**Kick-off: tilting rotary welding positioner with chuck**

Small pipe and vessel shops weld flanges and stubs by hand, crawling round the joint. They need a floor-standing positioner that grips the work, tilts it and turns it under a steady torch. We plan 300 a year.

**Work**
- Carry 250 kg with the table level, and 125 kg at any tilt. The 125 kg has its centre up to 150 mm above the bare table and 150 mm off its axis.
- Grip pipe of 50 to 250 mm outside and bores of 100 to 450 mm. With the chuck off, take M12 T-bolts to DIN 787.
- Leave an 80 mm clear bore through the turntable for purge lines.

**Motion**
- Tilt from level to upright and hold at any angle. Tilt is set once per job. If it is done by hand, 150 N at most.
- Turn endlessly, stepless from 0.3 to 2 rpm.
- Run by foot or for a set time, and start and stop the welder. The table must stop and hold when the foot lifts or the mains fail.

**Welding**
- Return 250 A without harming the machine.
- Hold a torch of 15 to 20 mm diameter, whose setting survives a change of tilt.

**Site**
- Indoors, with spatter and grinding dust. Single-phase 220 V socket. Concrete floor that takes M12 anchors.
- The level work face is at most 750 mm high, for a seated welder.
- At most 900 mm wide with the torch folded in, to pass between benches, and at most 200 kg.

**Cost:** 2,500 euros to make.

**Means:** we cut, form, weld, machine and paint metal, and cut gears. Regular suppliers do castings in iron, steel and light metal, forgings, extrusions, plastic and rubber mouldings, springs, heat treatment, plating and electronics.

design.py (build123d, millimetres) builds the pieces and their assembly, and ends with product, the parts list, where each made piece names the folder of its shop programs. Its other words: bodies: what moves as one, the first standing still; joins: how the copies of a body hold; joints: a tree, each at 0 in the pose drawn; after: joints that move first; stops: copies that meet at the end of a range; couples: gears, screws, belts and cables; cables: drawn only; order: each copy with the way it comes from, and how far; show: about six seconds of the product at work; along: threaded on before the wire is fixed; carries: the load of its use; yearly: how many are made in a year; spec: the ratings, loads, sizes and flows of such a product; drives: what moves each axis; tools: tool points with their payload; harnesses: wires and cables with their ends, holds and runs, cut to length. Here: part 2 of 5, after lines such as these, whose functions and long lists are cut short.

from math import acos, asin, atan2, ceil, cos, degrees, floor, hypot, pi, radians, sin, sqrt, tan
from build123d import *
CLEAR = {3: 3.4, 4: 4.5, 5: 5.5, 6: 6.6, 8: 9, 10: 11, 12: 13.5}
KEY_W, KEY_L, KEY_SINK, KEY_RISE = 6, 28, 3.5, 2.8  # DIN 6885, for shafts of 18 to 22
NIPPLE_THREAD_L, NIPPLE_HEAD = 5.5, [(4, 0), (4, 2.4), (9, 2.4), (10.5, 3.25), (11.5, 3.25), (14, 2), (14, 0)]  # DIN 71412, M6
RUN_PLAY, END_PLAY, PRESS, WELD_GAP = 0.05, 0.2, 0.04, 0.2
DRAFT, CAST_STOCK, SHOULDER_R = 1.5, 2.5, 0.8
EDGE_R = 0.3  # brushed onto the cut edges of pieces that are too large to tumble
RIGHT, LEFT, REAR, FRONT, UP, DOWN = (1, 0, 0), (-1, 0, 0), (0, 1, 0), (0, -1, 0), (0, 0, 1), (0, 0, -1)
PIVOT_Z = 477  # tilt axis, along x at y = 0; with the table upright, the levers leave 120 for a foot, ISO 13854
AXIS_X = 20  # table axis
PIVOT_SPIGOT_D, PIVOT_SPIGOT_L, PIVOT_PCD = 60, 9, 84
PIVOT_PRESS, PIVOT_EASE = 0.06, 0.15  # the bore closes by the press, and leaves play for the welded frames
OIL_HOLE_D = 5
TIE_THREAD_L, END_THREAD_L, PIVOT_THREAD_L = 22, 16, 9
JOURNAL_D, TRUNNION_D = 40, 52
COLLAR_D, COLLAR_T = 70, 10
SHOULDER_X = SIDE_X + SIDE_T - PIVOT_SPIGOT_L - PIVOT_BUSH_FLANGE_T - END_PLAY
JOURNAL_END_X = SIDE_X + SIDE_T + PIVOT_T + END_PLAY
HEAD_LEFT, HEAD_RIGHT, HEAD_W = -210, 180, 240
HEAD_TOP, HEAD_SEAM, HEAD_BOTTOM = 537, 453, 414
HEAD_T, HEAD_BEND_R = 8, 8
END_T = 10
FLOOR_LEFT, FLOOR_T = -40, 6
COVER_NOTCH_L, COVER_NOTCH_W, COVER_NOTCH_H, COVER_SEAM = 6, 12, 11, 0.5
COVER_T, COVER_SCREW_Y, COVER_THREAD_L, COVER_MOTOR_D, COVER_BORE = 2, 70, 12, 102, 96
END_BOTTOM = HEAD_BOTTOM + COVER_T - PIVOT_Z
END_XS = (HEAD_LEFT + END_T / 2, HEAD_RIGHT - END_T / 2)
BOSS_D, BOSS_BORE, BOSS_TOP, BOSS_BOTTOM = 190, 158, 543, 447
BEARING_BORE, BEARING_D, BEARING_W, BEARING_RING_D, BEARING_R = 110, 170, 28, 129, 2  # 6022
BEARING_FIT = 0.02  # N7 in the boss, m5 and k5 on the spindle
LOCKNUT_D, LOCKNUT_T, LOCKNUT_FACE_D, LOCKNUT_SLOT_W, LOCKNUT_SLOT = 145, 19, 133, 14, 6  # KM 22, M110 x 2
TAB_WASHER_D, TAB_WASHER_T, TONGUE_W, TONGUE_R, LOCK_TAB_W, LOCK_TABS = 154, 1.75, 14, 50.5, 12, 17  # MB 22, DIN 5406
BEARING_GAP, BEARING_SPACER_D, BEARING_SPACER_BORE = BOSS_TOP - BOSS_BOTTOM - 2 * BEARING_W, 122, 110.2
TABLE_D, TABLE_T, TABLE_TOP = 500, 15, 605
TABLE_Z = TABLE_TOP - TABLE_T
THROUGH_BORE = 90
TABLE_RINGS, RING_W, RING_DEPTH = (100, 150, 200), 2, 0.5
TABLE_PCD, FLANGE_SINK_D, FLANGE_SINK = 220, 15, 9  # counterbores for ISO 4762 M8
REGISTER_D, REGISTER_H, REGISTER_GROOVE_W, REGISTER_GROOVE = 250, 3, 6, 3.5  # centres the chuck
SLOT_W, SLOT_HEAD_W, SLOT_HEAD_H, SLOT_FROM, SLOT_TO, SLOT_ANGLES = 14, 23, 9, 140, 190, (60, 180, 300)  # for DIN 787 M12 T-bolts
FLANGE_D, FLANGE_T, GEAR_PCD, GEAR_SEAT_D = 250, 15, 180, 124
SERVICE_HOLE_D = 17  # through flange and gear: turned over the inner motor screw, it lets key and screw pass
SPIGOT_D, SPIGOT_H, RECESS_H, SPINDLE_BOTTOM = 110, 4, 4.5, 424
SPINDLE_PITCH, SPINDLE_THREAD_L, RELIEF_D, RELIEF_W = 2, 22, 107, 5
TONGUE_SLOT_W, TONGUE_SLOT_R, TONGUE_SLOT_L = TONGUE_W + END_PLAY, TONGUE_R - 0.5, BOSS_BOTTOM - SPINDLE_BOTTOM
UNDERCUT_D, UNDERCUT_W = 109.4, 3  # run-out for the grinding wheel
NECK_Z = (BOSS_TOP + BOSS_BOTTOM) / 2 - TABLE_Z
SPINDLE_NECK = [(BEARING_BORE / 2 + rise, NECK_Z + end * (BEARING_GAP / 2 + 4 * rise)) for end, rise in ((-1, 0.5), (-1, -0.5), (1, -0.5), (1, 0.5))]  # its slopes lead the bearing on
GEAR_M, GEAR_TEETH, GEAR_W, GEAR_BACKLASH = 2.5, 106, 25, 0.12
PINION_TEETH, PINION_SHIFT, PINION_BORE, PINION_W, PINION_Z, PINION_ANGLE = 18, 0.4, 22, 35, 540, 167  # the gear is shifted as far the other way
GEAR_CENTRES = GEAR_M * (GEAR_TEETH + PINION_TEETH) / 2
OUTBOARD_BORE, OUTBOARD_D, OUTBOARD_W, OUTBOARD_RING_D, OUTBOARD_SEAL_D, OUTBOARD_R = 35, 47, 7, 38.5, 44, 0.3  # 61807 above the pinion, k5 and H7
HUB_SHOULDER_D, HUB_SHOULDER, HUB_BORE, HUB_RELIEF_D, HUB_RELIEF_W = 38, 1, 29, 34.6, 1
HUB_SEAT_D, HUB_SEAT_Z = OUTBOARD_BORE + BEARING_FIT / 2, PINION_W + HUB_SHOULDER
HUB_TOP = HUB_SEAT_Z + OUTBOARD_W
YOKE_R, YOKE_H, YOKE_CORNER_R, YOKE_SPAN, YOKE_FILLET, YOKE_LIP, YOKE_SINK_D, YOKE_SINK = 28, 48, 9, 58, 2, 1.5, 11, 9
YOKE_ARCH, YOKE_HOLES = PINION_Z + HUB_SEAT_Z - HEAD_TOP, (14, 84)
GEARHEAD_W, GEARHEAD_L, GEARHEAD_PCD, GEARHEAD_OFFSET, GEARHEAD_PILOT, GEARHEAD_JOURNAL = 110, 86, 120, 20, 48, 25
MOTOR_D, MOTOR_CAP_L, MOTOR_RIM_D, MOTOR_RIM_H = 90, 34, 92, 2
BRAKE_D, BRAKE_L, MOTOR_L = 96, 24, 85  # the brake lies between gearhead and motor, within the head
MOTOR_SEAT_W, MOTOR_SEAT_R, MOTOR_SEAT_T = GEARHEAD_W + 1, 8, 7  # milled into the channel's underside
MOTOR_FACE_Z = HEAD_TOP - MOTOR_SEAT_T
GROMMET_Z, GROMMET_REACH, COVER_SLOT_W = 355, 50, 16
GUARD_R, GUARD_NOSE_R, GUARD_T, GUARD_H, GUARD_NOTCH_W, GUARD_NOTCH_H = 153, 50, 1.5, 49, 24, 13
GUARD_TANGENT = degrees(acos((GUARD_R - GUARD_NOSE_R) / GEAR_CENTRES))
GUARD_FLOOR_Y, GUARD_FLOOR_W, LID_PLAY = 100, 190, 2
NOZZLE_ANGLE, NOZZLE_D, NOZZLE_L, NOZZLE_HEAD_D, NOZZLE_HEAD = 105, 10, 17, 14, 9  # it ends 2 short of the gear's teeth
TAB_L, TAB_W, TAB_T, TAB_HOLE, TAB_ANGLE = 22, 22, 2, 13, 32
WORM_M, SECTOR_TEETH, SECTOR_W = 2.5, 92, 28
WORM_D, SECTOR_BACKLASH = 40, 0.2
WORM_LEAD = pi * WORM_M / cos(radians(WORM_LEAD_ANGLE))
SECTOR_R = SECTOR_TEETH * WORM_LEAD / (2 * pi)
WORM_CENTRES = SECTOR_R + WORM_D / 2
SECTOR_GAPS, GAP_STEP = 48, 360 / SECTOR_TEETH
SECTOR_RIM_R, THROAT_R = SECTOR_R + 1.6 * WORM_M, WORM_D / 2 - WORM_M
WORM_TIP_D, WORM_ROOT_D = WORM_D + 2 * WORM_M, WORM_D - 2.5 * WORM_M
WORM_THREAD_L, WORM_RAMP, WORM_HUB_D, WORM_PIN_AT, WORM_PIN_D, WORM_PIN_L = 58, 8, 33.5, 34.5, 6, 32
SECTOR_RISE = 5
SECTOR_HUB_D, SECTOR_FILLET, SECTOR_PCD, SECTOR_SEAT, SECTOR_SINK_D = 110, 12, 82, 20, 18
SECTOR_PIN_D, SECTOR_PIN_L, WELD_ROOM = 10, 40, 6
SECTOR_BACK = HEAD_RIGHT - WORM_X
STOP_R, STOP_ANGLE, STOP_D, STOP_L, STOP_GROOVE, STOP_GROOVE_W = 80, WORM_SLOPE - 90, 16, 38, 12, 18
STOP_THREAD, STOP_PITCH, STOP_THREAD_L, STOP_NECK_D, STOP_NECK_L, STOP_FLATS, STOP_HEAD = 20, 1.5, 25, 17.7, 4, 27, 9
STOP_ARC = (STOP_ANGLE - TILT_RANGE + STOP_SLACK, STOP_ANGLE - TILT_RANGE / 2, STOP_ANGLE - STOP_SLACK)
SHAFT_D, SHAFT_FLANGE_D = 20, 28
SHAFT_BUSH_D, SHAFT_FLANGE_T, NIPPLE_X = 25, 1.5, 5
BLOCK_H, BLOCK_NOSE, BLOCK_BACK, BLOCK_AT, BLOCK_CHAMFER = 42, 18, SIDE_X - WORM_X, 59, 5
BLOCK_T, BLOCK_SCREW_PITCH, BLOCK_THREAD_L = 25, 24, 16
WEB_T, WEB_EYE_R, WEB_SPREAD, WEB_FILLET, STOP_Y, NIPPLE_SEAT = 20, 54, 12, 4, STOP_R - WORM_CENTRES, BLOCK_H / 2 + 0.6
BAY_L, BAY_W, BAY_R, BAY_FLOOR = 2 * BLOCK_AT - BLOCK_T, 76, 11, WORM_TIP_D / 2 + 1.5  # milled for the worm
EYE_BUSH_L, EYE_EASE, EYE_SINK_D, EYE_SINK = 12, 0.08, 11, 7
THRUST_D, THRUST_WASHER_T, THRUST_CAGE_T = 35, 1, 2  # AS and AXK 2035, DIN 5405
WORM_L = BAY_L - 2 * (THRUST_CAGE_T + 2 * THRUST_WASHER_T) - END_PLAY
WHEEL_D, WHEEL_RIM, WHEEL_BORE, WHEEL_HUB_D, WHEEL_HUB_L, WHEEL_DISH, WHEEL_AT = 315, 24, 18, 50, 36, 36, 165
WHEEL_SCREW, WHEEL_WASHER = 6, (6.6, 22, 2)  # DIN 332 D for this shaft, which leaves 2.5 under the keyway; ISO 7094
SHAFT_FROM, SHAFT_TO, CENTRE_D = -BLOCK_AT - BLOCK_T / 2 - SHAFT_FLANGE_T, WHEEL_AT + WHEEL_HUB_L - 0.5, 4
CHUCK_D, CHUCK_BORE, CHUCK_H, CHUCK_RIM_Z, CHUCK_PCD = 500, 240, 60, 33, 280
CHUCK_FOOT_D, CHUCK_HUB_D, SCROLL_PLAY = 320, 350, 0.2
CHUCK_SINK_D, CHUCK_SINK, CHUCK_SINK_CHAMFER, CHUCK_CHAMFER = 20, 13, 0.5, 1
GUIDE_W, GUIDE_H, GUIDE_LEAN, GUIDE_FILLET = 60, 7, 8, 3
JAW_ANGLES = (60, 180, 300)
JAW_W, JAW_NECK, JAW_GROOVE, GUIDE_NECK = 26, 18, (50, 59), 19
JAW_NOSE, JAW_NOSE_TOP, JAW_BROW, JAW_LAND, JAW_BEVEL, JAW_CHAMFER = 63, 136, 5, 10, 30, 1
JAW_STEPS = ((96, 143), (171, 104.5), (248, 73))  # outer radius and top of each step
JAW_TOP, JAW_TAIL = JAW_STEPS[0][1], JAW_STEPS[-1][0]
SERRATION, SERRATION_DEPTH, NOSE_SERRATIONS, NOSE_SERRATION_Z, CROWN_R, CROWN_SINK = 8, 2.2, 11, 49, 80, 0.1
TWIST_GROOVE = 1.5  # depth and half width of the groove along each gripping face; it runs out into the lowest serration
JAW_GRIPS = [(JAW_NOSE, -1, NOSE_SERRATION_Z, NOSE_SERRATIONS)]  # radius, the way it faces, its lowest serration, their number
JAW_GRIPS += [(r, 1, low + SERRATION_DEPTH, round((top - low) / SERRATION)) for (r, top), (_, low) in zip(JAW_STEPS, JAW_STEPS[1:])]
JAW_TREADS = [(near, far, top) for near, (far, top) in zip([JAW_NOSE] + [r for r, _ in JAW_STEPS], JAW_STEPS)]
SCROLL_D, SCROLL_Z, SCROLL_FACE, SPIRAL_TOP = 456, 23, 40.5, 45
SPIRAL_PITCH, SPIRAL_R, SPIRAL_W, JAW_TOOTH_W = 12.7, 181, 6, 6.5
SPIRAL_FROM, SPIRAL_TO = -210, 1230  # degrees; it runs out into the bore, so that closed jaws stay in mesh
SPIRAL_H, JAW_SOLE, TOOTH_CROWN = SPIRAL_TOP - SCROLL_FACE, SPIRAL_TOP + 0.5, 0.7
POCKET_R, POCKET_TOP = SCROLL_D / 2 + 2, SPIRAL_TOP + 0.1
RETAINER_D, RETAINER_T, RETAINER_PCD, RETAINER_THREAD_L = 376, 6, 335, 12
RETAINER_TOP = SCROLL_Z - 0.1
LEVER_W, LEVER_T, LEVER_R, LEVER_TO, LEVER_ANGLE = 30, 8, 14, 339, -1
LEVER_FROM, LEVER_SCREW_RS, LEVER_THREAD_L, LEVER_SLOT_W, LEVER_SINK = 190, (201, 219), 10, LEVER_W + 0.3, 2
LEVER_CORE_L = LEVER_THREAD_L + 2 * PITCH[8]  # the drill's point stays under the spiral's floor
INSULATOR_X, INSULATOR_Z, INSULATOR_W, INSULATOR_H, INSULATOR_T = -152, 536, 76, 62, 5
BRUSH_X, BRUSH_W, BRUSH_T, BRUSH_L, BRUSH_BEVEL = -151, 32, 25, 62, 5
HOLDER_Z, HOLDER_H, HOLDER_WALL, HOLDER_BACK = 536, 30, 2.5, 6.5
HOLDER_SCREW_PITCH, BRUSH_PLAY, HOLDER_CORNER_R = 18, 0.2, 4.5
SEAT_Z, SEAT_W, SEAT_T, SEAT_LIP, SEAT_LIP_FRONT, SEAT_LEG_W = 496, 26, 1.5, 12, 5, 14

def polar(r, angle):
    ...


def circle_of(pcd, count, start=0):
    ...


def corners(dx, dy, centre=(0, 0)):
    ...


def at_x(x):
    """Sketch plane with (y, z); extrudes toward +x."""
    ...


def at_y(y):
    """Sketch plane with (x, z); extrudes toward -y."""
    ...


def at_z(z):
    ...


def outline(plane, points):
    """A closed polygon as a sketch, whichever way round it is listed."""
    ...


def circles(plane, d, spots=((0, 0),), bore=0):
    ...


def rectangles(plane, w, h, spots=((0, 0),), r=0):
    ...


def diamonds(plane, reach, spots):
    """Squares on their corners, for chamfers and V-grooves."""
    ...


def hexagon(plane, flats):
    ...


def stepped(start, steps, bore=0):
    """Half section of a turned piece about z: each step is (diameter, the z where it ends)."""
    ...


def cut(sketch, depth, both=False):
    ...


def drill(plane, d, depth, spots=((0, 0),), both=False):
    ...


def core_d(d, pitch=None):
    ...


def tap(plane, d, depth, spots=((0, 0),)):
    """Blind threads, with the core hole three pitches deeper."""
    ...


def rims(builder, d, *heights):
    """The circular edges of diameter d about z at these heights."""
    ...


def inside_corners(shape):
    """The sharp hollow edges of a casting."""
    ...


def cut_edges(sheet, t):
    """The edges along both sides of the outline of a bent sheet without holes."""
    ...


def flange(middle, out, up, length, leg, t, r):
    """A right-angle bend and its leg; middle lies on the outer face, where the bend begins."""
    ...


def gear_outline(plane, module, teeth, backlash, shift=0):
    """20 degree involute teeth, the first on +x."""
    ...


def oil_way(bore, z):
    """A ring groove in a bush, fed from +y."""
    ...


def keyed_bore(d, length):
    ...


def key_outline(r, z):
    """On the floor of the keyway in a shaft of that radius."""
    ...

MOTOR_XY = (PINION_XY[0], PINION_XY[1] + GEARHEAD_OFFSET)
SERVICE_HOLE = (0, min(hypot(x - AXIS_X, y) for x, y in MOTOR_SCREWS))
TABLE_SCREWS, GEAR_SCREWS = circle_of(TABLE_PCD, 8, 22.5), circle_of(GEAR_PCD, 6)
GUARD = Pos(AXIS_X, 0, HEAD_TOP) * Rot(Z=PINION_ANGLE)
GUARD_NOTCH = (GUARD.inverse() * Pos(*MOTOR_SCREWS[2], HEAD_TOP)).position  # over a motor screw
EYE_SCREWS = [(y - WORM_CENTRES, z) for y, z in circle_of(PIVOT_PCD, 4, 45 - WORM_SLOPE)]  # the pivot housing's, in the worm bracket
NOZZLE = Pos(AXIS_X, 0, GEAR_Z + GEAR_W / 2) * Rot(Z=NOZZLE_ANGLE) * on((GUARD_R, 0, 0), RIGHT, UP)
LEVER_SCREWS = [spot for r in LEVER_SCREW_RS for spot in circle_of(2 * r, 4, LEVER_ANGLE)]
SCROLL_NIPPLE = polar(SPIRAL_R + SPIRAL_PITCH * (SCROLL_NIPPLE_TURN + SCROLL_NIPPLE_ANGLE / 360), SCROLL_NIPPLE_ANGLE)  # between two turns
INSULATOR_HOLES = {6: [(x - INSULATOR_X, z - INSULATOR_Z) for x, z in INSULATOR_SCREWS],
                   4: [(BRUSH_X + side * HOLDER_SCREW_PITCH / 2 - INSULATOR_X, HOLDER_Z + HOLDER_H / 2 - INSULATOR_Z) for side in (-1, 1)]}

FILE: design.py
def end_plate_blank():
    top = HEAD_TOP - HEAD_T - PIVOT_Z
    with BuildPart() as plate:
        with BuildSketch() as face:
            with Locations((0, (top + END_BOTTOM) / 2)):
                Rectangle(HEAD_W - 2 * HEAD_T, top - END_BOTTOM)
            fillet(face.vertices().group_by(Axis.Y)[-1], HEAD_BEND_R)
        extrude(amount=END_T / 2, both=True)
    return plate.part


def make_head_end_plate():
    with BuildPart() as plate:
        add(end_plate_blank())
        Hole(JOURNAL_D / 2)
        tap(at_y(END_BOTTOM), 5, -COVER_THREAD_L, [(-COVER_SCREW_Y, 0), (COVER_SCREW_Y, 0)])
    return plate.part


def make_sector_end_plate():
    with BuildPart() as plate:
        add(make_head_end_plate())
        drill(Plane.XY, 10, END_T, circle_of(SECTOR_PCD, 4, 45), both=True)
        drill(Plane.XY, SECTOR_PIN_D, END_T, circle_of(SECTOR_PCD, 2), both=True)
    return plate.part


def make_head_floor():
    """Closes the channel between the boss and the sector, where it carries the tilting moment"""
    left, right = FLOOR_LEFT - AXIS_X, HEAD_RIGHT - END_T - AXIS_X
    with BuildPart() as plate:
        extrude(rectangles(Plane.XY, right - left, HEAD_W - 2 * HEAD_T, [((left + right) / 2, 0)]), amount=FLOOR_T)
        Hole((BOSS_D + WELD_GAP) / 2)
    return plate.part


def make_bearing_boss(stock=0):
    """stock: what stays in the seats until the head is welded."""
    height, seat = BOSS_TOP - BOSS_BOTTOM, BEARING_D - BEARING_FIT - 2 * stock
    with BuildPart() as boss:
        revolve(stepped(0, [(BOSS_D, height)], BOSS_BORE))
        drill(Plane.XY, seat, BEARING_W)
        drill(at_z(height), seat, -BEARING_W)
        chamfer(rims(boss, seat, 0, height), 1 + stock)
        chamfer(rims(boss, BOSS_D, 0, height), 1)
    return boss.part


def trunnion(root_x, collar):
    """z = 0 is the end plate's outer face."""
    journal, body, shoulder, end = JOURNAL_D - RUN_PLAY, TRUNNION_D - RUN_PLAY, SHOULDER_X - root_x, JOURNAL_END_X - root_x
    with BuildPart() as stub:
        revolve(stepped(-END_T, [(journal, 0), *collar, (body, shoulder), (journal, end)]))
        chamfer(rims(stub, journal, -END_T, end) + rims(stub, body, shoulder), 1)
        fillet(rims(stub, journal, shoulder), SHOULDER_R)
        tap(at_z(end), 8, -END_THREAD_L)
    return stub.part


def make_left_trunnion():
    return trunnion(-HEAD_LEFT, [(COLLAR_D, COLLAR_T)])


def make_right_trunnion():
    return trunnion(HEAD_RIGHT, [])


def make_lower_cover(brushed=True):
    bend, length, middle = 2 * COVER_T, HEAD_RIGHT - HEAD_LEFT, (HEAD_LEFT + HEAD_RIGHT) / 2
    with BuildPart() as cover:
        extrude(rectangles(Plane.XY, length, HEAD_W - 2 * bend, [(middle, 0)]), amount=COVER_T)
        for side in (-1, 1):
            flange((middle, side * (HEAD_W / 2 - bend), 0), (0, side, 0), UP, length, HEAD_SEAM - HEAD_BOTTOM - COVER_SEAM, COVER_T, COVER_T)
        cut(rectangles(Plane.XY, 2 * COVER_NOTCH_L, 2 * COVER_NOTCH_W, [(HEAD_RIGHT, -HEAD_W / 2), (HEAD_RIGHT, HEAD_W / 2)]), COVER_NOTCH_H)
        if brushed:
            fillet(cut_edges(cover, COVER_T), EDGE_R)
        drill(Plane.XY, COVER_MOTOR_D, COVER_T, [MOTOR_XY])
        cut(rectangles(Plane.XY, COVER_SLOT_W, HEAD_W / 2, [(MOTOR_XY[0], HEAD_W / 2)]), HEAD_SEAM - HEAD_BOTTOM)  # passes the motor's cable
        drill(Plane.XY, COVER_BORE, COVER_T, [(AXIS_X, 0)])
        drill(Plane.XY, CLEAR[5], COVER_T, [(x, side * COVER_SCREW_Y) for x in END_XS for side in (-1, 1)])
    return cover.part


# ======== Table and its drive

def make_spindle():
    """z = 0 is the face that carries the table; the lower end is threaded M110 x 2."""
    bottom, shoulder = SPINDLE_BOTTOM - TABLE_Z, BOSS_TOP - TABLE_Z
    seat = bottom + SPINDLE_THREAD_L
    low_seat, high_seat, gear_seat = BEARING_BORE + BEARING_FIT / 2, BEARING_BORE + BEARING_FIT, GEAR_SEAT_D - RUN_PLAY
    with BuildPart() as spindle:
        revolve(stepped(bottom, [(BEARING_BORE, seat - RELIEF_W), (RELIEF_D, seat), (low_seat, NECK_Z), (high_seat, shoulder - UNDERCUT_W), (UNDERCUT_D, shoulder),
                                 (gear_seat, -FLANGE_T), (FLANGE_D, 0), (SPIGOT_D - RUN_PLAY, SPIGOT_H)], THROUGH_BORE))
        revolve(outline(Plane.XZ, SPINDLE_NECK), mode=Mode.SUBTRACT)
        chamfer(rims(spindle, BEARING_BORE, bottom), 1.5)
        chamfer(rims(spindle, SPIGOT_D - RUN_PLAY, SPIGOT_H) + rims(spindle, gear_seat, shoulder) + rims(spindle, FLANGE_D, 0), 1)
        chamfer(rims(spindle, THROUGH_BORE, bottom, SPIGOT_H), 1)
        fillet(rims(spindle, gear_seat, -FLANGE_T), SHOULDER_R)
        drill(Plane.XY, 8, -FLANGE_T, TABLE_SCREWS)
        drill(Plane.XY, CLEAR[8], -FLANGE_T, GEAR_SCREWS)
        drill(Plane.XY, FLANGE_SINK_D, -FLANGE_SINK, GEAR_SCREWS)
        drill(Plane.XY, SERVICE_HOLE_D, -FLANGE_T, [SERVICE_HOLE])
        with BuildSketch(at_x(TONGUE_SLOT_R)):  # for the tab washer's tongue
            with Locations((0, bottom)):
                SlotCenterToCenter(2 * TONGUE_SLOT_L, TONGUE_SLOT_W, rotation=90)
        extrude(amount=TONGUE_W, mode=Mode.SUBTRACT)
    return spindle.part


def make_bearing_spacer():
    """Takes the nut's force past the balls; it is ground to suit the shoulders in the boss, and so sets the play"""
    with BuildPart() as spacer:
        revolve(stepped(0, [(BEARING_SPACER_D, BEARING_GAP)], BEARING_SPACER_BORE))
        chamfer(rims(spacer, BEARING_SPACER_BORE, 0, BEARING_GAP), 1)
    return spacer.part


def make_table_gear():
    with BuildPart() as gear:
        extrude(gear_outline(Plane.XY, GEAR_M, GEAR_TEETH, GEAR_BACKLASH, -PINION_SHIFT), amount=GEAR_W)
        Hole(GEAR_SEAT_D / 2)
        chamfer(rims(gear, GEAR_SEAT_D, GEAR_W), 1)
        drill(Plane.XY, 8, GEAR_W, GEAR_SCREWS)
        drill(Plane.XY, SERVICE_HOLE_D, GEAR_W, [SERVICE_HOLE])
    return gear.part


def make_drive_pinion():
    """Its hub stands round the shaft's end screw, and carries the outboard bearing"""
    with BuildPart() as pinion:
        extrude(gear_outline(Plane.XY, GEAR_M, PINION_TEETH, GEAR_BACKLASH, PINION_SHIFT), amount=PINION_W)
        Hole(PINION_BORE / 2)
        chamfer(rims(pinion, PINION_BORE, 0, PINION_W), 0.5)
        keyed_bore(PINION_BORE, PINION_W)
        revolve(stepped(PINION_W, [(HUB_SHOULDER_D, HUB_SEAT_Z), (HUB_RELIEF_D, HUB_SEAT_Z + HUB_RELIEF_W), (HUB_SEAT_D, HUB_TOP)], HUB_BORE))
        chamfer(rims(pinion, HUB_SEAT_D, HUB_TOP), 0.5)
    return pinion.part


def make_pinion_yoke():
    """Stands astride the pinion and takes over half of the tooth force off the gearhead. It centres itself on the bearing before it is screwed tight"""
    x, y = (pitch / 2 for pitch in YOKE_HOLES)
    lean = degrees(atan2(y, x) - acos((YOKE_R - YOKE_CORNER_R) / hypot(x, y)))
    with BuildPart() as yoke:
        with BuildSketch():
            with BuildLine():
                waist = CenterArc((0, 0), YOKE_R, -lean, 2 * lean)
                for side in (-1, 1):
                    corner = CenterArc((x, side * y), YOKE_CORNER_R, side * lean, side * (90 - lean))
                    Line(waist @ (side > 0), corner @ 0)
                    Line(corner @ 1, (0, side * (y + YOKE_CORNER_R)))
                mirror(about=Plane.YZ)
            make_face()
        extrude(amount=YOKE_H, dir=UP)
        cut(rectangles(Plane.YZ, YOKE_SPAN, 2 * YOKE_ARCH, r=YOKE_FILLET), YOKE_R, both=True)
        drill(Plane.XY, OUTBOARD_D, YOKE_H - YOKE_LIP)  # the outer ring floats under the lip, as the gearhead locates the shaft
        drill(Plane.XY, OUTBOARD_SEAL_D, YOKE_H)
        chamfer(rims(yoke, OUTBOARD_D, YOKE_ARCH), 0.5)
        with Locations(at_z(YOKE_H)), Locations(*corners(*YOKE_HOLES)):
            CounterBoreHole(CLEAR[6] / 2, YOKE_SINK_D / 2, YOKE_SINK)
    return yoke.part


def make_outboard_outer_ring():
    with BuildPart() as ring:
        revolve(stepped(0, [(OUTBOARD_D, OUTBOARD_W)], OUTBOARD_RING_D + 0.2))
        fillet(rims(ring, OUTBOARD_D, 0, OUTBOARD_W), OUTBOARD_R)
        for z, depth in ((0, 0.3), (OUTBOARD_W, -0.3)):  # the seals lie below the faces
            drill(at_z(z), OUTBOARD_SEAL_D, depth)
    return ring.part


def make_outboard_inner_ring():
    with BuildPart() as ring:
        revolve(stepped(0, [(OUTBOARD_RING_D, OUTBOARD_W)], OUTBOARD_BORE))
        fillet(rims(ring, OUTBOARD_BORE, 0, OUTBOARD_W), OUTBOARD_R)
    return ring.part


def table_slot(width):
    with BuildSketch() as slot:
        with Locations(((SLOT_FROM + SLOT_TO) / 2, 0)):
            SlotCenterToCenter(SLOT_TO - SLOT_FROM, width)
    return slot.sketch


def make_table():
    with BuildPart() as table:
        revolve(stepped(0, [(TABLE_D, TABLE_T)], THROUGH_BORE))
        chamfer(rims(table, TABLE_D, 0, TABLE_T) + rims(table, THROUGH_BORE, TABLE_T), 1)
        drill(Plane.XY, SPIGOT_D, RECESS_H)
        chamfer(rims(table, SPIGOT_D, 0), 0.5)
        cut(circles(at_z(TABLE_T), REGISTER_D, bore=REGISTER_D - 2 * REGISTER_GROOVE_W), -REGISTER_GROOVE)
        chamfer(rims(table, REGISTER_D, TABLE_T), 0.5)
        for r in TABLE_RINGS:  # centring rings
            cut(circles(at_z(TABLE_T), 2 * r + RING_W, bore=2 * r - RING_W), -RING_DEPTH)
        for angle in SLOT_ANGLES:  # the bolts' heads lie sunk in the underside, and pass over the guard
            cut(Rot(Z=angle) * table_slot(SLOT_W), TABLE_T)
            cut(Rot(Z=angle) * table_slot(SLOT_HEAD_W), SLOT_HEAD_H)
        drill(Plane.XY, 12, TABLE_T, circle_of(CHUCK_PCD, 3))
        with Locations(at_z(TABLE_T)), Locations(*TABLE_SCREWS):
            CounterBoreHole(CLEAR[8] / 2, FLANGE_SINK_D / 2, FLANGE_SINK)
    return table.part


def guard_outline(inset):
    """Round gear and pinion; the pinion lies along +x."""
    wide = [polar(GUARD_R - inset, a) for a in (GUARD_TANGENT, 180, -GUARD_TANGENT)]
    nose = [Vector(GEAR_CENTRES, 0) + polar(GUARD_NOSE_R - inset, a) for a in (-GUARD_TANGENT, 0, GUARD_TANGENT)]
    with BuildSketch() as sketch:
        with BuildLine():
            ThreePointArc(*wide)
            Line(wide[2], nose[0])
            ThreePointArc(*nose)
            Line(nose[2], wide[0])
        make_face()
    return sketch.sketch


def make_gear_guard():
    with BuildPart() as guard:
        extrude(guard_outline(0), amount=GUARD_H)
        fillet(guard.edges().group_by(Axis.Z)[0], EDGE_R)
        cut(guard_outline(GUARD_T), GUARD_H)
        cut(rectangles(Plane(GUARD_NOTCH, x_dir=UP, z_dir=polar(1, GUARD_TANGENT)), 2 * GUARD_NOTCH_H, GUARD_NOTCH_W), 15, both=True)
        drill(Plane(GUARD.inverse() * NOZZLE), NOZZLE_D + WELD_GAP, -NOZZLE_L)
    return guard.part


def make_grease_nozzle():
    """Leads grease from a nipple at the guard's rear onto the turning gear; z = 0 is the guard's outside"""
    with BuildPart() as nozzle:
        revolve(stepped(-NOZZLE_L, [(NOZZLE_D, 0), (NOZZLE_HEAD_D, NOZZLE_HEAD)], core_d(6)))
        chamfer(rims(nozzle, NOZZLE_D, -NOZZLE_L) + rims(nozzle, NOZZLE_HEAD_D, NOZZLE_HEAD), 0.5)
        drill(at_z(NOZZLE_HEAD), 6, -NOZZLE_HEAD)
    return nozzle.part


def make_guard_lid():
    """Keeps fingers and spatter that come through the table's slots off the teeth"""
    with BuildPart() as lid:
        extrude(guard_outline(0), amount=GUARD_T)
        Hole(FLANGE_D / 2 + LID_PLAY)
    return lid.part


def make_guard_floor():
    """Closes the guard from below where it overhangs the head"""
    with BuildPart() as plate:
        with BuildSketch():
            Circle(GUARD_R - GUARD_T - 1)
            with Locations((0, GUARD_FLOOR_Y)):
                Rectangle(GUARD_FLOOR_W, GUARD_R, align=(Align.CENTER, Align.MIN), mode=Mode.INTERSECT)
        extrude(amount=TAB_T)
    return plate.part


def make_guard_tab():
    with BuildPart() as tab:
        extrude(rectangles(Plane.XY, TAB_L, TAB_W, [(TAB_L / 2, 0)], r=1), amount=TAB_T)
        drill(Plane.XY, CLEAR[6], TAB_T, [(TAB_HOLE, 0)])
    return tab.part


def make_gear_motor():
    """200 W DC motor and its brake on a 110 mm spur gearhead; z = 0 is the mounting face."""
    with BuildPart() as motor:
        extrude(rectangles(Plane.XY, GEARHEAD_W, GEARHEAD_W, r=9), amount=-GEARHEAD_L)
        extrude(circles(at_z(-GEARHEAD_L), BRAKE_D), amount=-BRAKE_L)
        extrude(circles(at_z(-GEARHEAD_L - BRAKE_L), MOTOR_D), amount=-MOTOR_L)
        extrude(circles(Plane.XZ, 14, [(0, GROMMET_Z - MOTOR_FACE_Z)]), amount=-GROMMET_REACH)  # cable grip
        extrude(circles(Plane.XY, GEARHEAD_PILOT - RUN_PLAY, [(0, -GEARHEAD_OFFSET)]), amount=MOTOR_SEAT_T)
        drill(at_z(MOTOR_SEAT_T), GEARHEAD_JOURNAL + 0.1, -30, [(0, -GEARHEAD_OFFSET)])
        drill(Plane.XY, 8, -20, circle_of(GEARHEAD_PCD, 4, 45))
    return motor.part


def make_gear_motor_shaft():
    """z = 0 is the shoulder under the pinion."""
    end = PINION_W - 0.5
    with BuildPart() as shaft:
        revolve(stepped(HEAD_TOP - 29.9 - PINION_Z, [(GEARHEAD_JOURNAL, 0), (PINION_BORE, end)]))
        cut(key_outline(PINION_BORE / 2, PINION_W / 2), KEY_W)
        drill(at_z(end), 8, -16)
    return shaft.part


def make_motor_end_cap():
    with BuildPart() as cap:
        revolve(stepped(-MOTOR_CAP_L, [(MOTOR_D, -MOTOR_RIM_H), (MOTOR_RIM_D, 0)]))
        fillet(rims(cap, MOTOR_D, -MOTOR_CAP_L), 3)
        extrude(circles(Plane.YZ, 27, [(0, -16)]), amount=MOTOR_D / 2 + 2, both=True)
    return cap.part


def make_motor_brush_cap():
    with BuildPart() as cap:
        extrude(circles(Plane.XY, 21), amount=1.5)
        cut(rectangles(at_z(1.5), 14, 1.5), -1)
    return cap.part


def make_bearing_outer_ring():
    with BuildPart() as ring:
        revolve(stepped(0, [(BEARING_D, BEARING_W)], BEARING_RING_D + 0.2))
        fillet(rims(ring, BEARING_D, 0, BEARING_W), BEARING_R)
        for z, depth in ((0, 1), (BEARING_W, -1)):  # the seals lie below the faces
            drill(at_z(z), 153, depth)
    return ring.part


def make_bearing_inner_ring():
    with BuildPart() as ring:
        revolve(stepped(0, [(BEARING_RING_D, BEARING_W)], BEARING_BORE))
        fillet(rims(ring, BEARING_BORE, 0, BEARING_W), BEARING_R)
    return ring.part


def make_locknut():
    with BuildPart() as nut:
        revolve(stepped(0, [(LOCKNUT_FACE_D, 3), (LOCKNUT_D, LOCKNUT_T)], BEARING_BORE))
        with PolarLocations(LOCKNUT_D / 2, 4):
            Box(2 * LOCKNUT_SLOT, LOCKNUT_SLOT_W, 2 * LOCKNUT_T, mode=Mode.SUBTRACT)
    return nut.part

def make_tab_washer():
    """Its tongue lies in the spindle's slot, and the tab on +x is bent into one of the nut's once that is tight."""
    with BuildPart() as washer:
        with BuildSketch():
            with PolarLocations(LOCKNUT_FACE_D / 2, LOCK_TABS - 1, 360 / LOCK_TABS, 360 - 360 / LOCK_TABS):
                Rectangle(TAB_WASHER_D - LOCKNUT_FACE_D, LOCK_TAB_W)
            add(circles(Plane.XY, LOCKNUT_FACE_D, bore=BEARING_BORE + END_PLAY))
            with Locations((TONGUE_R, 0)):
                Rectangle(LOCKNUT_FACE_D / 2 - TONGUE_R, TONGUE_W, align=(Align.MIN, Align.CENTER))
        extrude(amount=TAB_WASHER_T)
        flange((LOCKNUT_FACE_D / 2, 0, 0), RIGHT, UP, LOCK_TAB_W, (TAB_WASHER_D - LOCKNUT_FACE_D) / 2, TAB_WASHER_T, 1)
    return washer.part


# ======== Tilt drive

def sector_outline(r):
    with BuildSketch() as sketch:
        Circle(r)
        split(bisect_by=at_y(SECTOR_RISE))
        Circle(SECTOR_HUB_D / 2)
        fillet([v for v in sketch.vertices() if abs(v.X) < r / 2 and abs(v.Y - SECTOR_RISE) < 1e-3], SECTOR_FILLET)
    return sketch.sketch


def stop_groove(z):
    """Its ends meet the stop pin."""
    with BuildSketch(at_z(z)) as sketch:
        with BuildLine(mode=Mode.PRIVATE):
            arc = ThreePointArc(*[polar(STOP_R, angle) for angle in STOP_ARC])
        SlotArc(arc, STOP_GROOVE_W)
    return sketch.sketch


def gap_flank(side, z):
    """Foot, middle and tip of a flank of the sector's tooth gap on +x, as the worm's thread generates it in the section at z."""
    def spot(share):
        reach = share * sqrt((WORM_TIP_D + SECTOR_BACKLASH) ** 2 / 4 - z ** 2)  # from the worm's axis toward the sector's
        r, rise = hypot(reach, z), WORM_LEAD / (2 * pi)
        thread = side * (WORM_LEAD / 4 + SECTOR_BACKLASH / 2 - (r - WORM_D / 2) * tan(radians(20))) + rise * atan2(z, reach)
        contact = (reach - WORM_D / 2) / (side * tan(radians(20)) * reach / r + rise * z / r ** 2)  # where its normal meets the pitch point
        return polar(hypot(WORM_CENTRES - reach, contact), degrees(atan2(contact, WORM_CENTRES - reach) + (thread - contact) / SECTOR_R))

    return [spot(share) for share in (1, 0.86, 0.72)]


def gap_root(z):
    """Rounded from foot to foot, and clear of the worm's tip."""
    (x0, y0), (x1, y1) = (gap_flank(side, z)[0] for side in (-1, 1))
    clearance = 0.25 * WORM_M / cos(asin(2 * z / WORM_TIP_D))
    return [(x0, y0), ((x0 + x1) / 2 - clearance, (y0 + y1) / 2), (x1, y1)]


def sector_gap():
    with BuildPart() as gap:
        for k in range(-4, 5):
            z = k * (SECTOR_W + 1) / 8
            with BuildSketch(at_z(z)):
                with BuildLine():
                    flanks = [ThreePointArc(*gap_flank(side, z)) for side in (-1, 1)]
                    ThreePointArc(*gap_root(z))
                    Line(flanks[0] @ 1, flanks[1] @ 1)
                make_face()
        loft()
    return gap.part


def make_tilt_sector():
    """Half of a throated worm wheel, whose teeth bear on the worm right across."""
    gap = sector_gap()
    with BuildPart() as sector:
        extrude(sector_outline(SECTOR_RIM_R), amount=SECTOR_W / 2, both=True)
        Torus(WORM_CENTRES, THROAT_R, rotation=(0, 0, 90), mode=Mode.SUBTRACT)
        with PolarLocations(0, SECTOR_GAPS, -90 - GAP_STEP * (SECTOR_GAPS - 1) / 2, GAP_STEP * SECTOR_GAPS):
            add(gap, mode=Mode.SUBTRACT)
        extrude(circles(at_z(SECTOR_BACK), SECTOR_HUB_D), amount=-SECTOR_W / 2 - SECTOR_BACK)
        Hole(TRUNNION_D / 2)
        chamfer(rims(sector, TRUNNION_D, SECTOR_BACK), WELD_ROOM)  # clears the trunnion's weld
        drill(at_z(SECTOR_BACK), CLEAR[10], SECTOR_SEAT, circle_of(SECTOR_PCD, 4, 45))
        drill(at_z(SECTOR_BACK + SECTOR_SEAT), SECTOR_SINK_D, SECTOR_W, circle_of(SECTOR_PCD, 4, 45))
        drill(Plane.XY, SECTOR_PIN_D, SECTOR_W, circle_of(SECTOR_PCD, 2), both=True)
        cut(stop_groove(SECTOR_W / 2), -STOP_GROOVE)
    return sector.part


def make_stop_pin():
    """Screwed through the side plate into the worm bracket, M20 x 1.5; z = 0 is under its head."""
    with BuildPart() as pin:
        revolve(stepped(-STOP_L, [(STOP_D, -STOP_THREAD_L), (STOP_THREAD, -STOP_NECK_L), (STOP_NECK_D, 0)]))
        chamfer(rims(pin, STOP_D, -STOP_L) + rims(pin, STOP_THREAD, -STOP_THREAD_L), 1)
        fillet(rims(pin, STOP_D, -STOP_THREAD_L), SHOULDER_R)
        extrude(hexagon(Plane.XY, STOP_FLATS), amount=STOP_HEAD)
    return pin.part


def worm_blank():
    half = [(SHAFT_D / 2, WORM_L / 2), (WORM_HUB_D / 2, WORM_L / 2), (WORM_HUB_D / 2, WORM_THREAD_L / 2), (WORM_TIP_D / 2, WORM_THREAD_L / 2 - WORM_RAMP)]
    with BuildPart() as blank:
        revolve(outline(Plane.XZ, half + [(r, -z) for r, z in half[::-1]]))
    return blank.part


def make_tilt_worm():
    """Single start, right hand; its 3.6 degree lead holds the head at any angle."""
    root, over = WORM_ROOT_D / 2, WORM_TIP_D / 2 + 0.5
    widths = [(r, WORM_LEAD / 4 + (r - WORM_D / 2) * tan(radians(20))) for r in (root, over)]
    with BuildPart() as groove:
        with BuildLine():
            turn = Helix(WORM_LEAD, WORM_LEAD, WORM_D / 2)
        sweep(outline(Plane.XZ, [(r, -w) for r, w in widths] + widths[::-1]), turn, is_frenet=True)
    with BuildPart() as worm:
        add(worm_blank())
        for k in range(-4, 4):
            add(Pos(Z=k * WORM_LEAD) * groove.part, mode=Mode.SUBTRACT)
        drill(Plane.YZ, WORM_PIN_D, WORM_HUB_D, [(0, WORM_PIN_AT)], both=True)
    return worm.part


def make_worm_shaft():
    journal, stub = SHAFT_D - RUN_PLAY, WHEEL_BORE - 0.02
    with BuildPart() as shaft:
        revolve(stepped(SHAFT_FROM, [(journal, WHEEL_AT), (stub, SHAFT_TO)]))
        chamfer(rims(shaft, journal, SHAFT_FROM) + rims(shaft, stub, SHAFT_TO), 1)
        revolve(outline(Plane.XZ, [(0, SHAFT_FROM), (CENTRE_D / 2, SHAFT_FROM), (0, SHAFT_FROM + CENTRE_D / 2 / tan(radians(30)))]), mode=Mode.SUBTRACT)
        drill(Plane.YZ, WORM_PIN_D, SHAFT_D, [(0, WORM_PIN_AT)], both=True)
        cut(key_outline(WHEEL_BORE / 2, WHEEL_AT + WHEEL_HUB_L / 2), KEY_W)
        tap(at_z(SHAFT_TO), WHEEL_SCREW, -END_THREAD_L)
    return shaft.part


def worm_bracket_casting(stock):
    """Two bearing blocks on a web that reaches round the pivot, with that much stock on the back and on both faces of each block."""
    back, face = BLOCK_BACK + stock, BLOCK_BACK - WEB_T
    grown, thick = back * tan(radians(DRAFT)), BLOCK_T + 2 * stock + 2 * (back + BLOCK_NOSE) * tan(radians(DRAFT))
    half, end, apex = BLOCK_H / 2 + grown, BLOCK_AT + thick / 2, -WORM_CENTRES - WEB_EYE_R / sin(radians(WEB_SPREAD))
    side = [(half, end), (apex + end / tan(radians(WEB_SPREAD)), end)]
    with BuildPart() as casting:
        with BuildSketch(at_x(back)) as web:
            Polygon(*side, (apex, 0), *[(y, -z) for y, z in side[::-1]], align=None)
            fillet(web.vertices().sort_by(Axis.X)[0], WEB_EYE_R)
        extrude(amount=face - back)
        extrude(rectangles(at_x(back), 2 * half, thick, [(0, -BLOCK_AT), (0, BLOCK_AT)]), amount=-back - BLOCK_NOSE)
        draft([f for f in casting.faces() if abs(f.normal_at().X) < 1e-3], Plane((back, 0, 0), z_dir=LEFT), DRAFT)
        chamfer(casting.edges().filter_by(Axis.Z).group_by(Axis.X)[0], BLOCK_CHAMFER)
        fillet([e for e in inside_corners(casting.part) if e.center().Y < -BLOCK_H / 2], WEB_FILLET)
    return casting.part


def worm_bay():
    with BuildPart() as bay:
        extrude(rectangles(at_x(BAY_FLOOR), BAY_W, BAY_L, r=BAY_R), amount=-BAY_FLOOR - BLOCK_NOSE)
        fillet(bay.edges().group_by(Axis.X)[-1], WEB_FILLET)
    return bay.part


def make_worm_bracket():
    """Carries the worm and, close beside the sector, the trunnion: the worm's 5 kN of thrust stay within it, and don't twist the side plate"""
    eye, bay = [(-WORM_CENTRES, 0)], worm_bay()
    with BuildPart() as bracket:
        add(worm_bracket_casting(CAST_STOCK))
        Box(2 * BLOCK_BACK, 4 * WORM_CENTRES, 2 * BLOCK_AT + BLOCK_T, mode=Mode.INTERSECT)
        add(bay, mode=Mode.SUBTRACT)
        Hole(SHAFT_BUSH_D / 2)
        tap(at_x(BLOCK_BACK), 10, -BLOCK_THREAD_L, corners(BLOCK_SCREW_PITCH, 2 * BLOCK_AT))
        drill(at_x(BLOCK_BACK), STOP_THREAD, -WEB_T, [(STOP_Y, 0)])
        drill(at_x(BLOCK_BACK), PIVOT_SPIGOT_D, -WEB_T, eye)  # for its bush and the pivot housing's spigot
        drill(at_x(BLOCK_BACK), CLEAR[6], -WEB_T, EYE_SCREWS)
        drill(at_x(BLOCK_BACK - WEB_T), EYE_SINK_D, EYE_SINK, EYE_SCREWS)
        drill(at_y(-WORM_CENTRES), OIL_HOLE_D, WEB_EYE_R, [(BLOCK_BACK - WEB_T + EYE_BUSH_L / 2, 0)])
        drill(Plane.XZ, 6, -BLOCK_H, [(NIPPLE_X, -BLOCK_AT), (NIPPLE_X, BLOCK_AT)])  # grease nipples
    return bracket.part


def make_bracket_bush():
    """Bears the trunnion in the worm bracket; its bore closes to size as it is pressed in"""
    seat, bore = PIVOT_SPIGOT_D + PIVOT_PRESS, TRUNNION_D + EYE_EASE
    with BuildPart() as bush:
        revolve(stepped(0, [(seat, EYE_BUSH_L)], bore))
        chamfer(rims(bush, seat, EYE_BUSH_L) + rims(bush, bore, 0), 0.5)
        oil_way(TRUNNION_D, EYE_BUSH_L / 2)
    return bush.part


def make_shaft_bush():
    """z = 0 is the middle of its block, and +z points to the worm. Its bore closes to size as it is pressed in."""
    back, seat, bore = -BLOCK_T / 2 - SHAFT_FLANGE_T, SHAFT_BUSH_D + PRESS, SHAFT_D + PRESS
    with BuildPart() as bush:
        revolve(stepped(back, [(SHAFT_FLANGE_D, -BLOCK_T / 2), (seat, BLOCK_T / 2)], bore))
        chamfer(rims(bush, seat, BLOCK_T / 2) + rims(bush, bore, back, BLOCK_T / 2), 0.5)
        oil_way(SHAFT_D, 0)
    return bush.part


def make_thrust_washer():
    return make_washer(SHAFT_D + 0.1, THRUST_D, THRUST_WASHER_T)


def make_thrust_needle_cage():
    return make_washer(SHAFT_D + 0.1, THRUST_D, THRUST_CAGE_T)


def make_handwheel():
    rim_r = (WHEEL_D - WHEEL_RIM) / 2
    with BuildPart() as wheel:
        revolve(stepped(0, [(WHEEL_HUB_D, WHEEL_HUB_L)]))
        revolve(rectangles(Plane.XZ, WHEEL_RIM, WHEEL_RIM, [(rim_r, WHEEL_DISH)], r=5))
        for angle in (60, 180, 300):
            for r, z, wide, thick in ((16, WHEEL_HUB_L / 2, 30, 14), (rim_r - 6, WHEEL_DISH, 20, 10)):
                with BuildSketch(Plane((*polar(r, angle), z), x_dir=polar(1, angle + 90), z_dir=polar(1, angle))):
                    RectangleRounded(wide, thick, 3)
            loft()
        grip = [(0, 7), (7, 7), (7, 26), (12, 50), (12, 84), (8, 90), (0, 90)]
        revolve(outline(Plane.XZ, [(r - rim_r, z + WHEEL_DISH) for r, z in grip]), Axis((-rim_r, 0, 0), UP))
        keyed_bore(WHEEL_BORE, WHEEL_HUB_L)
    return wheel.part


# ======== Chuck

def guide_rib(angle, top, start):
    """Section of the raised guide at this angle, blended into the chuck's face."""
    half = [(GUIDE_W, CHUCK_H - 1), (GUIDE_W, CHUCK_H)] + [(GUIDE_W / 2 + (CHUCK_H + GUIDE_H - z) * tan(radians(GUIDE_LEAN)), z) for z in (CHUCK_H, top)]
    with BuildSketch(Plane.YZ.rotated((0, 0, angle)).offset(start)) as rib:
        Polygon(*half, *[(-y, z) for y, z in half[::-1]], align=None)
        fillet([v for v in rib.vertices().group_by(Axis.Y)[1] if abs(v.X) < GUIDE_W - 1], GUIDE_FILLET)
    return rib.sketch


def guide_mouths(body):
    """The edges where the jaws' ways open into rim and bore."""
    def in_mouth(spot):
        on_wall = any(abs(hypot(spot.X, spot.Y) - d / 2) < 1e-3 for d in (CHUCK_D, CHUCK_BORE))
        return on_wall and spot.X > 0 and abs(spot.Y) < JAW_W / 2 + 2 * RUN_PLAY and spot.Z > SCROLL_FACE - RUN_PLAY

    return [edge for edge in body.edges() if any(in_mouth((edge @ 0.5).rotate(Axis.Z, -angle)) for angle in JAW_ANGLES)]


def make_chuck_body():
    hub_r, wide, neck, top = (CHUCK_HUB_D - SCROLL_PLAY) / 2, JAW_W / 2 + RUN_PLAY, GUIDE_NECK / 2, CHUCK_H + GUIDE_H
    low, high, lip = JAW_GROOVE[0] + RUN_PLAY, JAW_GROOVE[1] - RUN_PLAY, REGISTER_D - 2 * RUN_PLAY
    way = [(wide, SCROLL_FACE), (wide, low), (neck, low), (neck, high), (wide, high), (wide, top)]
    with BuildPart() as body:
        revolve(outline(Plane.XZ, [
            (CHUCK_BORE / 2, -REGISTER_H), (lip / 2, -REGISTER_H), (lip / 2, 0),
            (CHUCK_FOOT_D / 2, 0), (CHUCK_FOOT_D / 2, RETAINER_TOP), (hub_r, RETAINER_TOP), (hub_r, POCKET_TOP),
            (POCKET_R, POCKET_TOP), (POCKET_R, CHUCK_RIM_Z), (CHUCK_D / 2, CHUCK_RIM_Z), (CHUCK_D / 2, CHUCK_H), (CHUCK_BORE / 2, CHUCK_H)]))
        chamfer(rims(body, CHUCK_D, CHUCK_RIM_Z) + rims(body, 2 * hub_r, RETAINER_TOP) + rims(body, CHUCK_FOOT_D, 0), CHUCK_CHAMFER)
        chamfer(rims(body, lip, -REGISTER_H), 0.5)
        for angle in JAW_ANGLES:
            extrude(guide_rib(angle, top, CHUCK_BORE / 3), amount=CHUCK_D / 2)
        extrude(circles(Plane.XY, CHUCK_D, bore=CHUCK_BORE), amount=top, both=True, mode=Mode.INTERSECT)
        for angle in JAW_ANGLES:
            cut(outline(Plane.YZ.rotated((0, 0, angle)), way + [(-y, z) for y, z in way[::-1]]), CHUCK_D)
        chamfer([*rims(body, CHUCK_D, CHUCK_H), *rims(body, CHUCK_BORE, CHUCK_H), *body.edges().group_by(Axis.Z)[-1]], CHUCK_CHAMFER)
        fillet(guide_mouths(body), EDGE_R)
        with Locations(at_z(CHUCK_H)), PolarLocations(CHUCK_PCD / 2, 3):
            CounterBoreHole(CLEAR[12] / 2, CHUCK_SINK_D / 2, CHUCK_SINK)
        chamfer(rims(body, CHUCK_SINK_D, CHUCK_H), CHUCK_SINK_CHAMFER)
        tap(at_z(RETAINER_TOP), 6, RETAINER_THREAD_L, circle_of(RETAINER_PCD, 6, 30))
    return body.part


def spiral_r(angle):
    return SPIRAL_R + SPIRAL_PITCH * angle / 360


def make_scroll():
    """z = 0 is its underside; turned anticlockwise, it closes the jaws."""
    with BuildPart() as scroll:
        revolve(stepped(0, [(SCROLL_D, SCROLL_FACE - SCROLL_Z)], CHUCK_HUB_D))
        with BuildSketch(at_z(SCROLL_FACE - SCROLL_Z)):
            with BuildLine():
                for side in (-SPIRAL_W / 2, SPIRAL_W / 2):
                    for start in range(SPIRAL_FROM, SPIRAL_TO, 60):
                        ThreePointArc(*[polar(spiral_r(a) + side, a) for a in (start, start + 30, start + 60)])
                for a in (SPIRAL_FROM, SPIRAL_TO):
                    Line(polar(spiral_r(a) - SPIRAL_W / 2, a), polar(spiral_r(a) + SPIRAL_W / 2, a))
            make_face()
            Circle(CHUCK_HUB_D / 2, mode=Mode.SUBTRACT)
        extrude(amount=SPIRAL_H, dir=UP)
        for angle in (LEVER_ANGLE, LEVER_ANGLE + 90):  # the slots take the levers' torque
            cut(rectangles(Plane.XY.rotated((0, 0, angle)), CHUCK_D, LEVER_SLOT_W), LEVER_SINK)
        drill(at_z(LEVER_SINK), 8, LEVER_THREAD_L, LEVER_SCREWS)
        drill(at_z(LEVER_SINK), core_d(8), LEVER_CORE_L, LEVER_SCREWS)
        drill(Plane.XY, 6, NIPPLE_THREAD_L + 2, [SCROLL_NIPPLE])
        drill(Plane.XY, core_d(6), SCROLL_FACE - SCROLL_Z, [SCROLL_NIPPLE])  # leads grease into the spiral
    return scroll.part


def jaw_teeth(angle):
    """The radii of the teeth that suit the guide at this angle; the tail may cut the last one short."""
    return [r for k in range(-6, 7) if CHUCK_BORE / 2 < (r := spiral_r(angle) + (k + 0.5) * SPIRAL_PITCH) < JAW_TAIL + JAW_TOOTH_W / 4]


def tooth_flank(r, side):
    """Three points of a flank; both are convex, to suit every turn of the spiral."""
    return [(r + side * (JAW_TOOTH_W / 2 - TOOTH_CROWN * abs(v)), v * JAW_W / 2) for v in (-1, 0, 1)]


def jaw(angle):
    """Lies along +x from the chuck's axis."""
    side = [(JAW_NOSE, JAW_SOLE), (JAW_NOSE, JAW_NOSE_TOP), (JAW_NOSE + JAW_BROW, JAW_NOSE_TOP), (JAW_NOSE + JAW_BROW, JAW_TOP)]
    floors = [top for _, top in JAW_STEPS[1:]] + [JAW_SOLE]
    for (r, top), bottom in zip(JAW_STEPS, floors):
        side += [(r, top), (r, bottom)]
    bevel = (JAW_W - JAW_LAND) / 2 * tan(radians(JAW_BEVEL))
    with BuildPart() as piece:
        extrude(outline(Plane.XZ, side), amount=JAW_W / 2, both=True)
        for s in (-1, 1):
            cut(outline(Plane.XY, [(JAW_NOSE, s * JAW_LAND / 2), (JAW_NOSE + bevel, s * JAW_W / 2), (JAW_NOSE, s * JAW_W / 2)]), JAW_NOSE_TOP)
            cut(rectangles(Plane.YZ, JAW_W - JAW_NECK, JAW_GROOVE[1] - JAW_GROOVE[0], [(s * JAW_W / 2, sum(JAW_GROOVE) / 2)]), JAW_TAIL)
        for near, far, top in JAW_TREADS:
            cut(diamonds(at_x(near), JAW_CHAMFER, [(-JAW_W / 2, top), (JAW_W / 2, top)]), far - near)
        for (r, top), bottom in zip(JAW_STEPS[:2], floors):  # the steps are crowned to grip in a bore
            with BuildSketch(at_z(bottom)):
                with Locations((r, 0)):
                    Rectangle(2 * SERRATION_DEPTH, JAW_W)
                with Locations((r - CROWN_R - CROWN_SINK, 0)):
                    Circle(CROWN_R, mode=Mode.SUBTRACT)
            extrude(amount=top - bottom, mode=Mode.SUBTRACT)
        for r, _, z, count in JAW_GRIPS:
            cut(diamonds(Plane.XZ, SERRATION_DEPTH, [(r, z + k * SERRATION) for k in range(count)]), JAW_W / 2, both=True)
            cut(diamonds(at_z(z), TWIST_GROOVE, [(r, 0)]), JAW_TOP - z)  # its two edges keep the work from turning
        with BuildSketch(at_z(JAW_SOLE)):
            for r in jaw_teeth(angle):
                with BuildLine():
                    flanks = [ThreePointArc(*tooth_flank(r, s)) for s in (-1, 1)]
                    for end in (0, 1):
                        Line(flanks[0] @ end, flanks[1] @ end)
                make_face()
            Rectangle(2 * JAW_TAIL, 2 * JAW_W, mode=Mode.INTERSECT)
        extrude(amount=SPIRAL_H, dir=DOWN)
    return piece.part


def make_first_jaw():
    return jaw(JAW_ANGLES[0])


def make_second_jaw():
    return jaw(JAW_ANGLES[1])


def make_third_jaw():
    return jaw(JAW_ANGLES[2])


def make_retaining_ring():
    with BuildPart() as ring:
        extrude(circles(Plane.XY, RETAINER_D, bore=CHUCK_FOOT_D + 0.5), amount=RETAINER_T)
        drill(Plane.XY, CLEAR[6], RETAINER_T, circle_of(RETAINER_PCD, 6, 30))
    return ring.part


def make_chuck_lever():
    length = LEVER_TO - LEVER_FROM
    with BuildPart() as lever:
        with BuildSketch() as blank:
            Rectangle(length, LEVER_W, align=(Align.MIN, Align.CENTER))
            fillet(blank.vertices().group_by(Axis.X)[-1], LEVER_R)
        extrude(amount=LEVER_T)
        drill(Plane.XY, CLEAR[8], LEVER_T, [(r - LEVER_FROM, 0) for r in LEVER_SCREW_RS])
    return lever.part


# ======== Earth brush

def make_brush_insulator():
    with BuildPart() as plate:
        extrude(rectangles(Plane.XY, INSULATOR_W, INSULATOR_H, r=1), amount=INSULATOR_T)
        for d, spots in INSULATOR_HOLES.items():
            drill(Plane.XY, CLEAR[d], INSULATOR_T, spots)
    return plate.part


def make_brush_holder():
    """About the brush's axis; z = 0 is its lower edge."""
    back, front = BRUSH_T / 2 + HOLDER_BACK, -BRUSH_T / 2 - HOLDER_WALL
    with BuildPart() as holder:
        extrude(rectangles(Plane.XY, BRUSH_W + 2 * HOLDER_WALL, back - front, [(0, (back + front) / 2)]), amount=HOLDER_H)
        cut(rectangles(Plane.XY, BRUSH_W + BRUSH_PLAY, BRUSH_T + BRUSH_PLAY, r=HOLDER_CORNER_R), HOLDER_H)  # IEC 60136 brush 25 x 32
        drill(at_y(back), 4, HOLDER_BACK, [(side * HOLDER_SCREW_PITCH / 2, HOLDER_H / 2) for side in (-1, 1)])
    return holder.part


def make_spring_seat():
    """About the brush's axis; the spring stands on z = 0, between two sloping lips."""
    t, bend, rise = SEAT_T, 2 * SEAT_T, HOLDER_Z + HOLDER_H / 2 - SEAT_Z
    back = BRUSH_T / 2 + HOLDER_BACK + t
    with BuildPart() as seat:
        extrude(rectangles(Plane.XY, SEAT_W - 2 * bend, SEAT_W), amount=-t)
        extrude(rectangles(Plane.XY, SEAT_LEG_W, back - bend, [(0, (back - bend) / 2)]), amount=-t)
        for side in (-1, 1):
            flange((side * (SEAT_W / 2 - bend), 0, -t), (side, 0, 0), UP, SEAT_W, SEAT_LIP, t, t)
        slope = outline(Plane.YZ, [(-SEAT_W / 2, SEAT_LIP_FRONT - t), (SEAT_W / 2, SEAT_LIP - t), (-SEAT_W / 2, SEAT_LIP - t)])
        extrude(slope, amount=SEAT_W, both=True, mode=Mode.SUBTRACT)
        flange((0, back - bend, -t), REAR, UP, SEAT_LEG_W, rise, t, t)
        extrude(rectangles(at_y(back), BRUSH_W, HOLDER_H, [(0, rise)], r=2), amount=t)
        drill(at_y(back), CLEAR[4], t, [(side * HOLDER_SCREW_PITCH / 2, rise) for side in (-1, 1)])
    return seat.part


def make_earth_brush():
    with BuildPart() as brush:
        extrude(rectangles(Plane.XY, BRUSH_W, BRUSH_T), amount=BRUSH_L)
        chamfer(brush.edges().filter_by(Axis.Z), HOLDER_CORNER_R - 0.5)
        for side in (-1, 1):
            shoulder = outline(Plane.XZ, [(side * (BRUSH_W / 2 - BRUSH_BEVEL), 0), (side * BRUSH_W / 2, 0), (side * BRUSH_W / 2, BRUSH_BEVEL)])
            extrude(shoulder, amount=BRUSH_T, both=True, mode=Mode.SUBTRACT)
    return brush.part
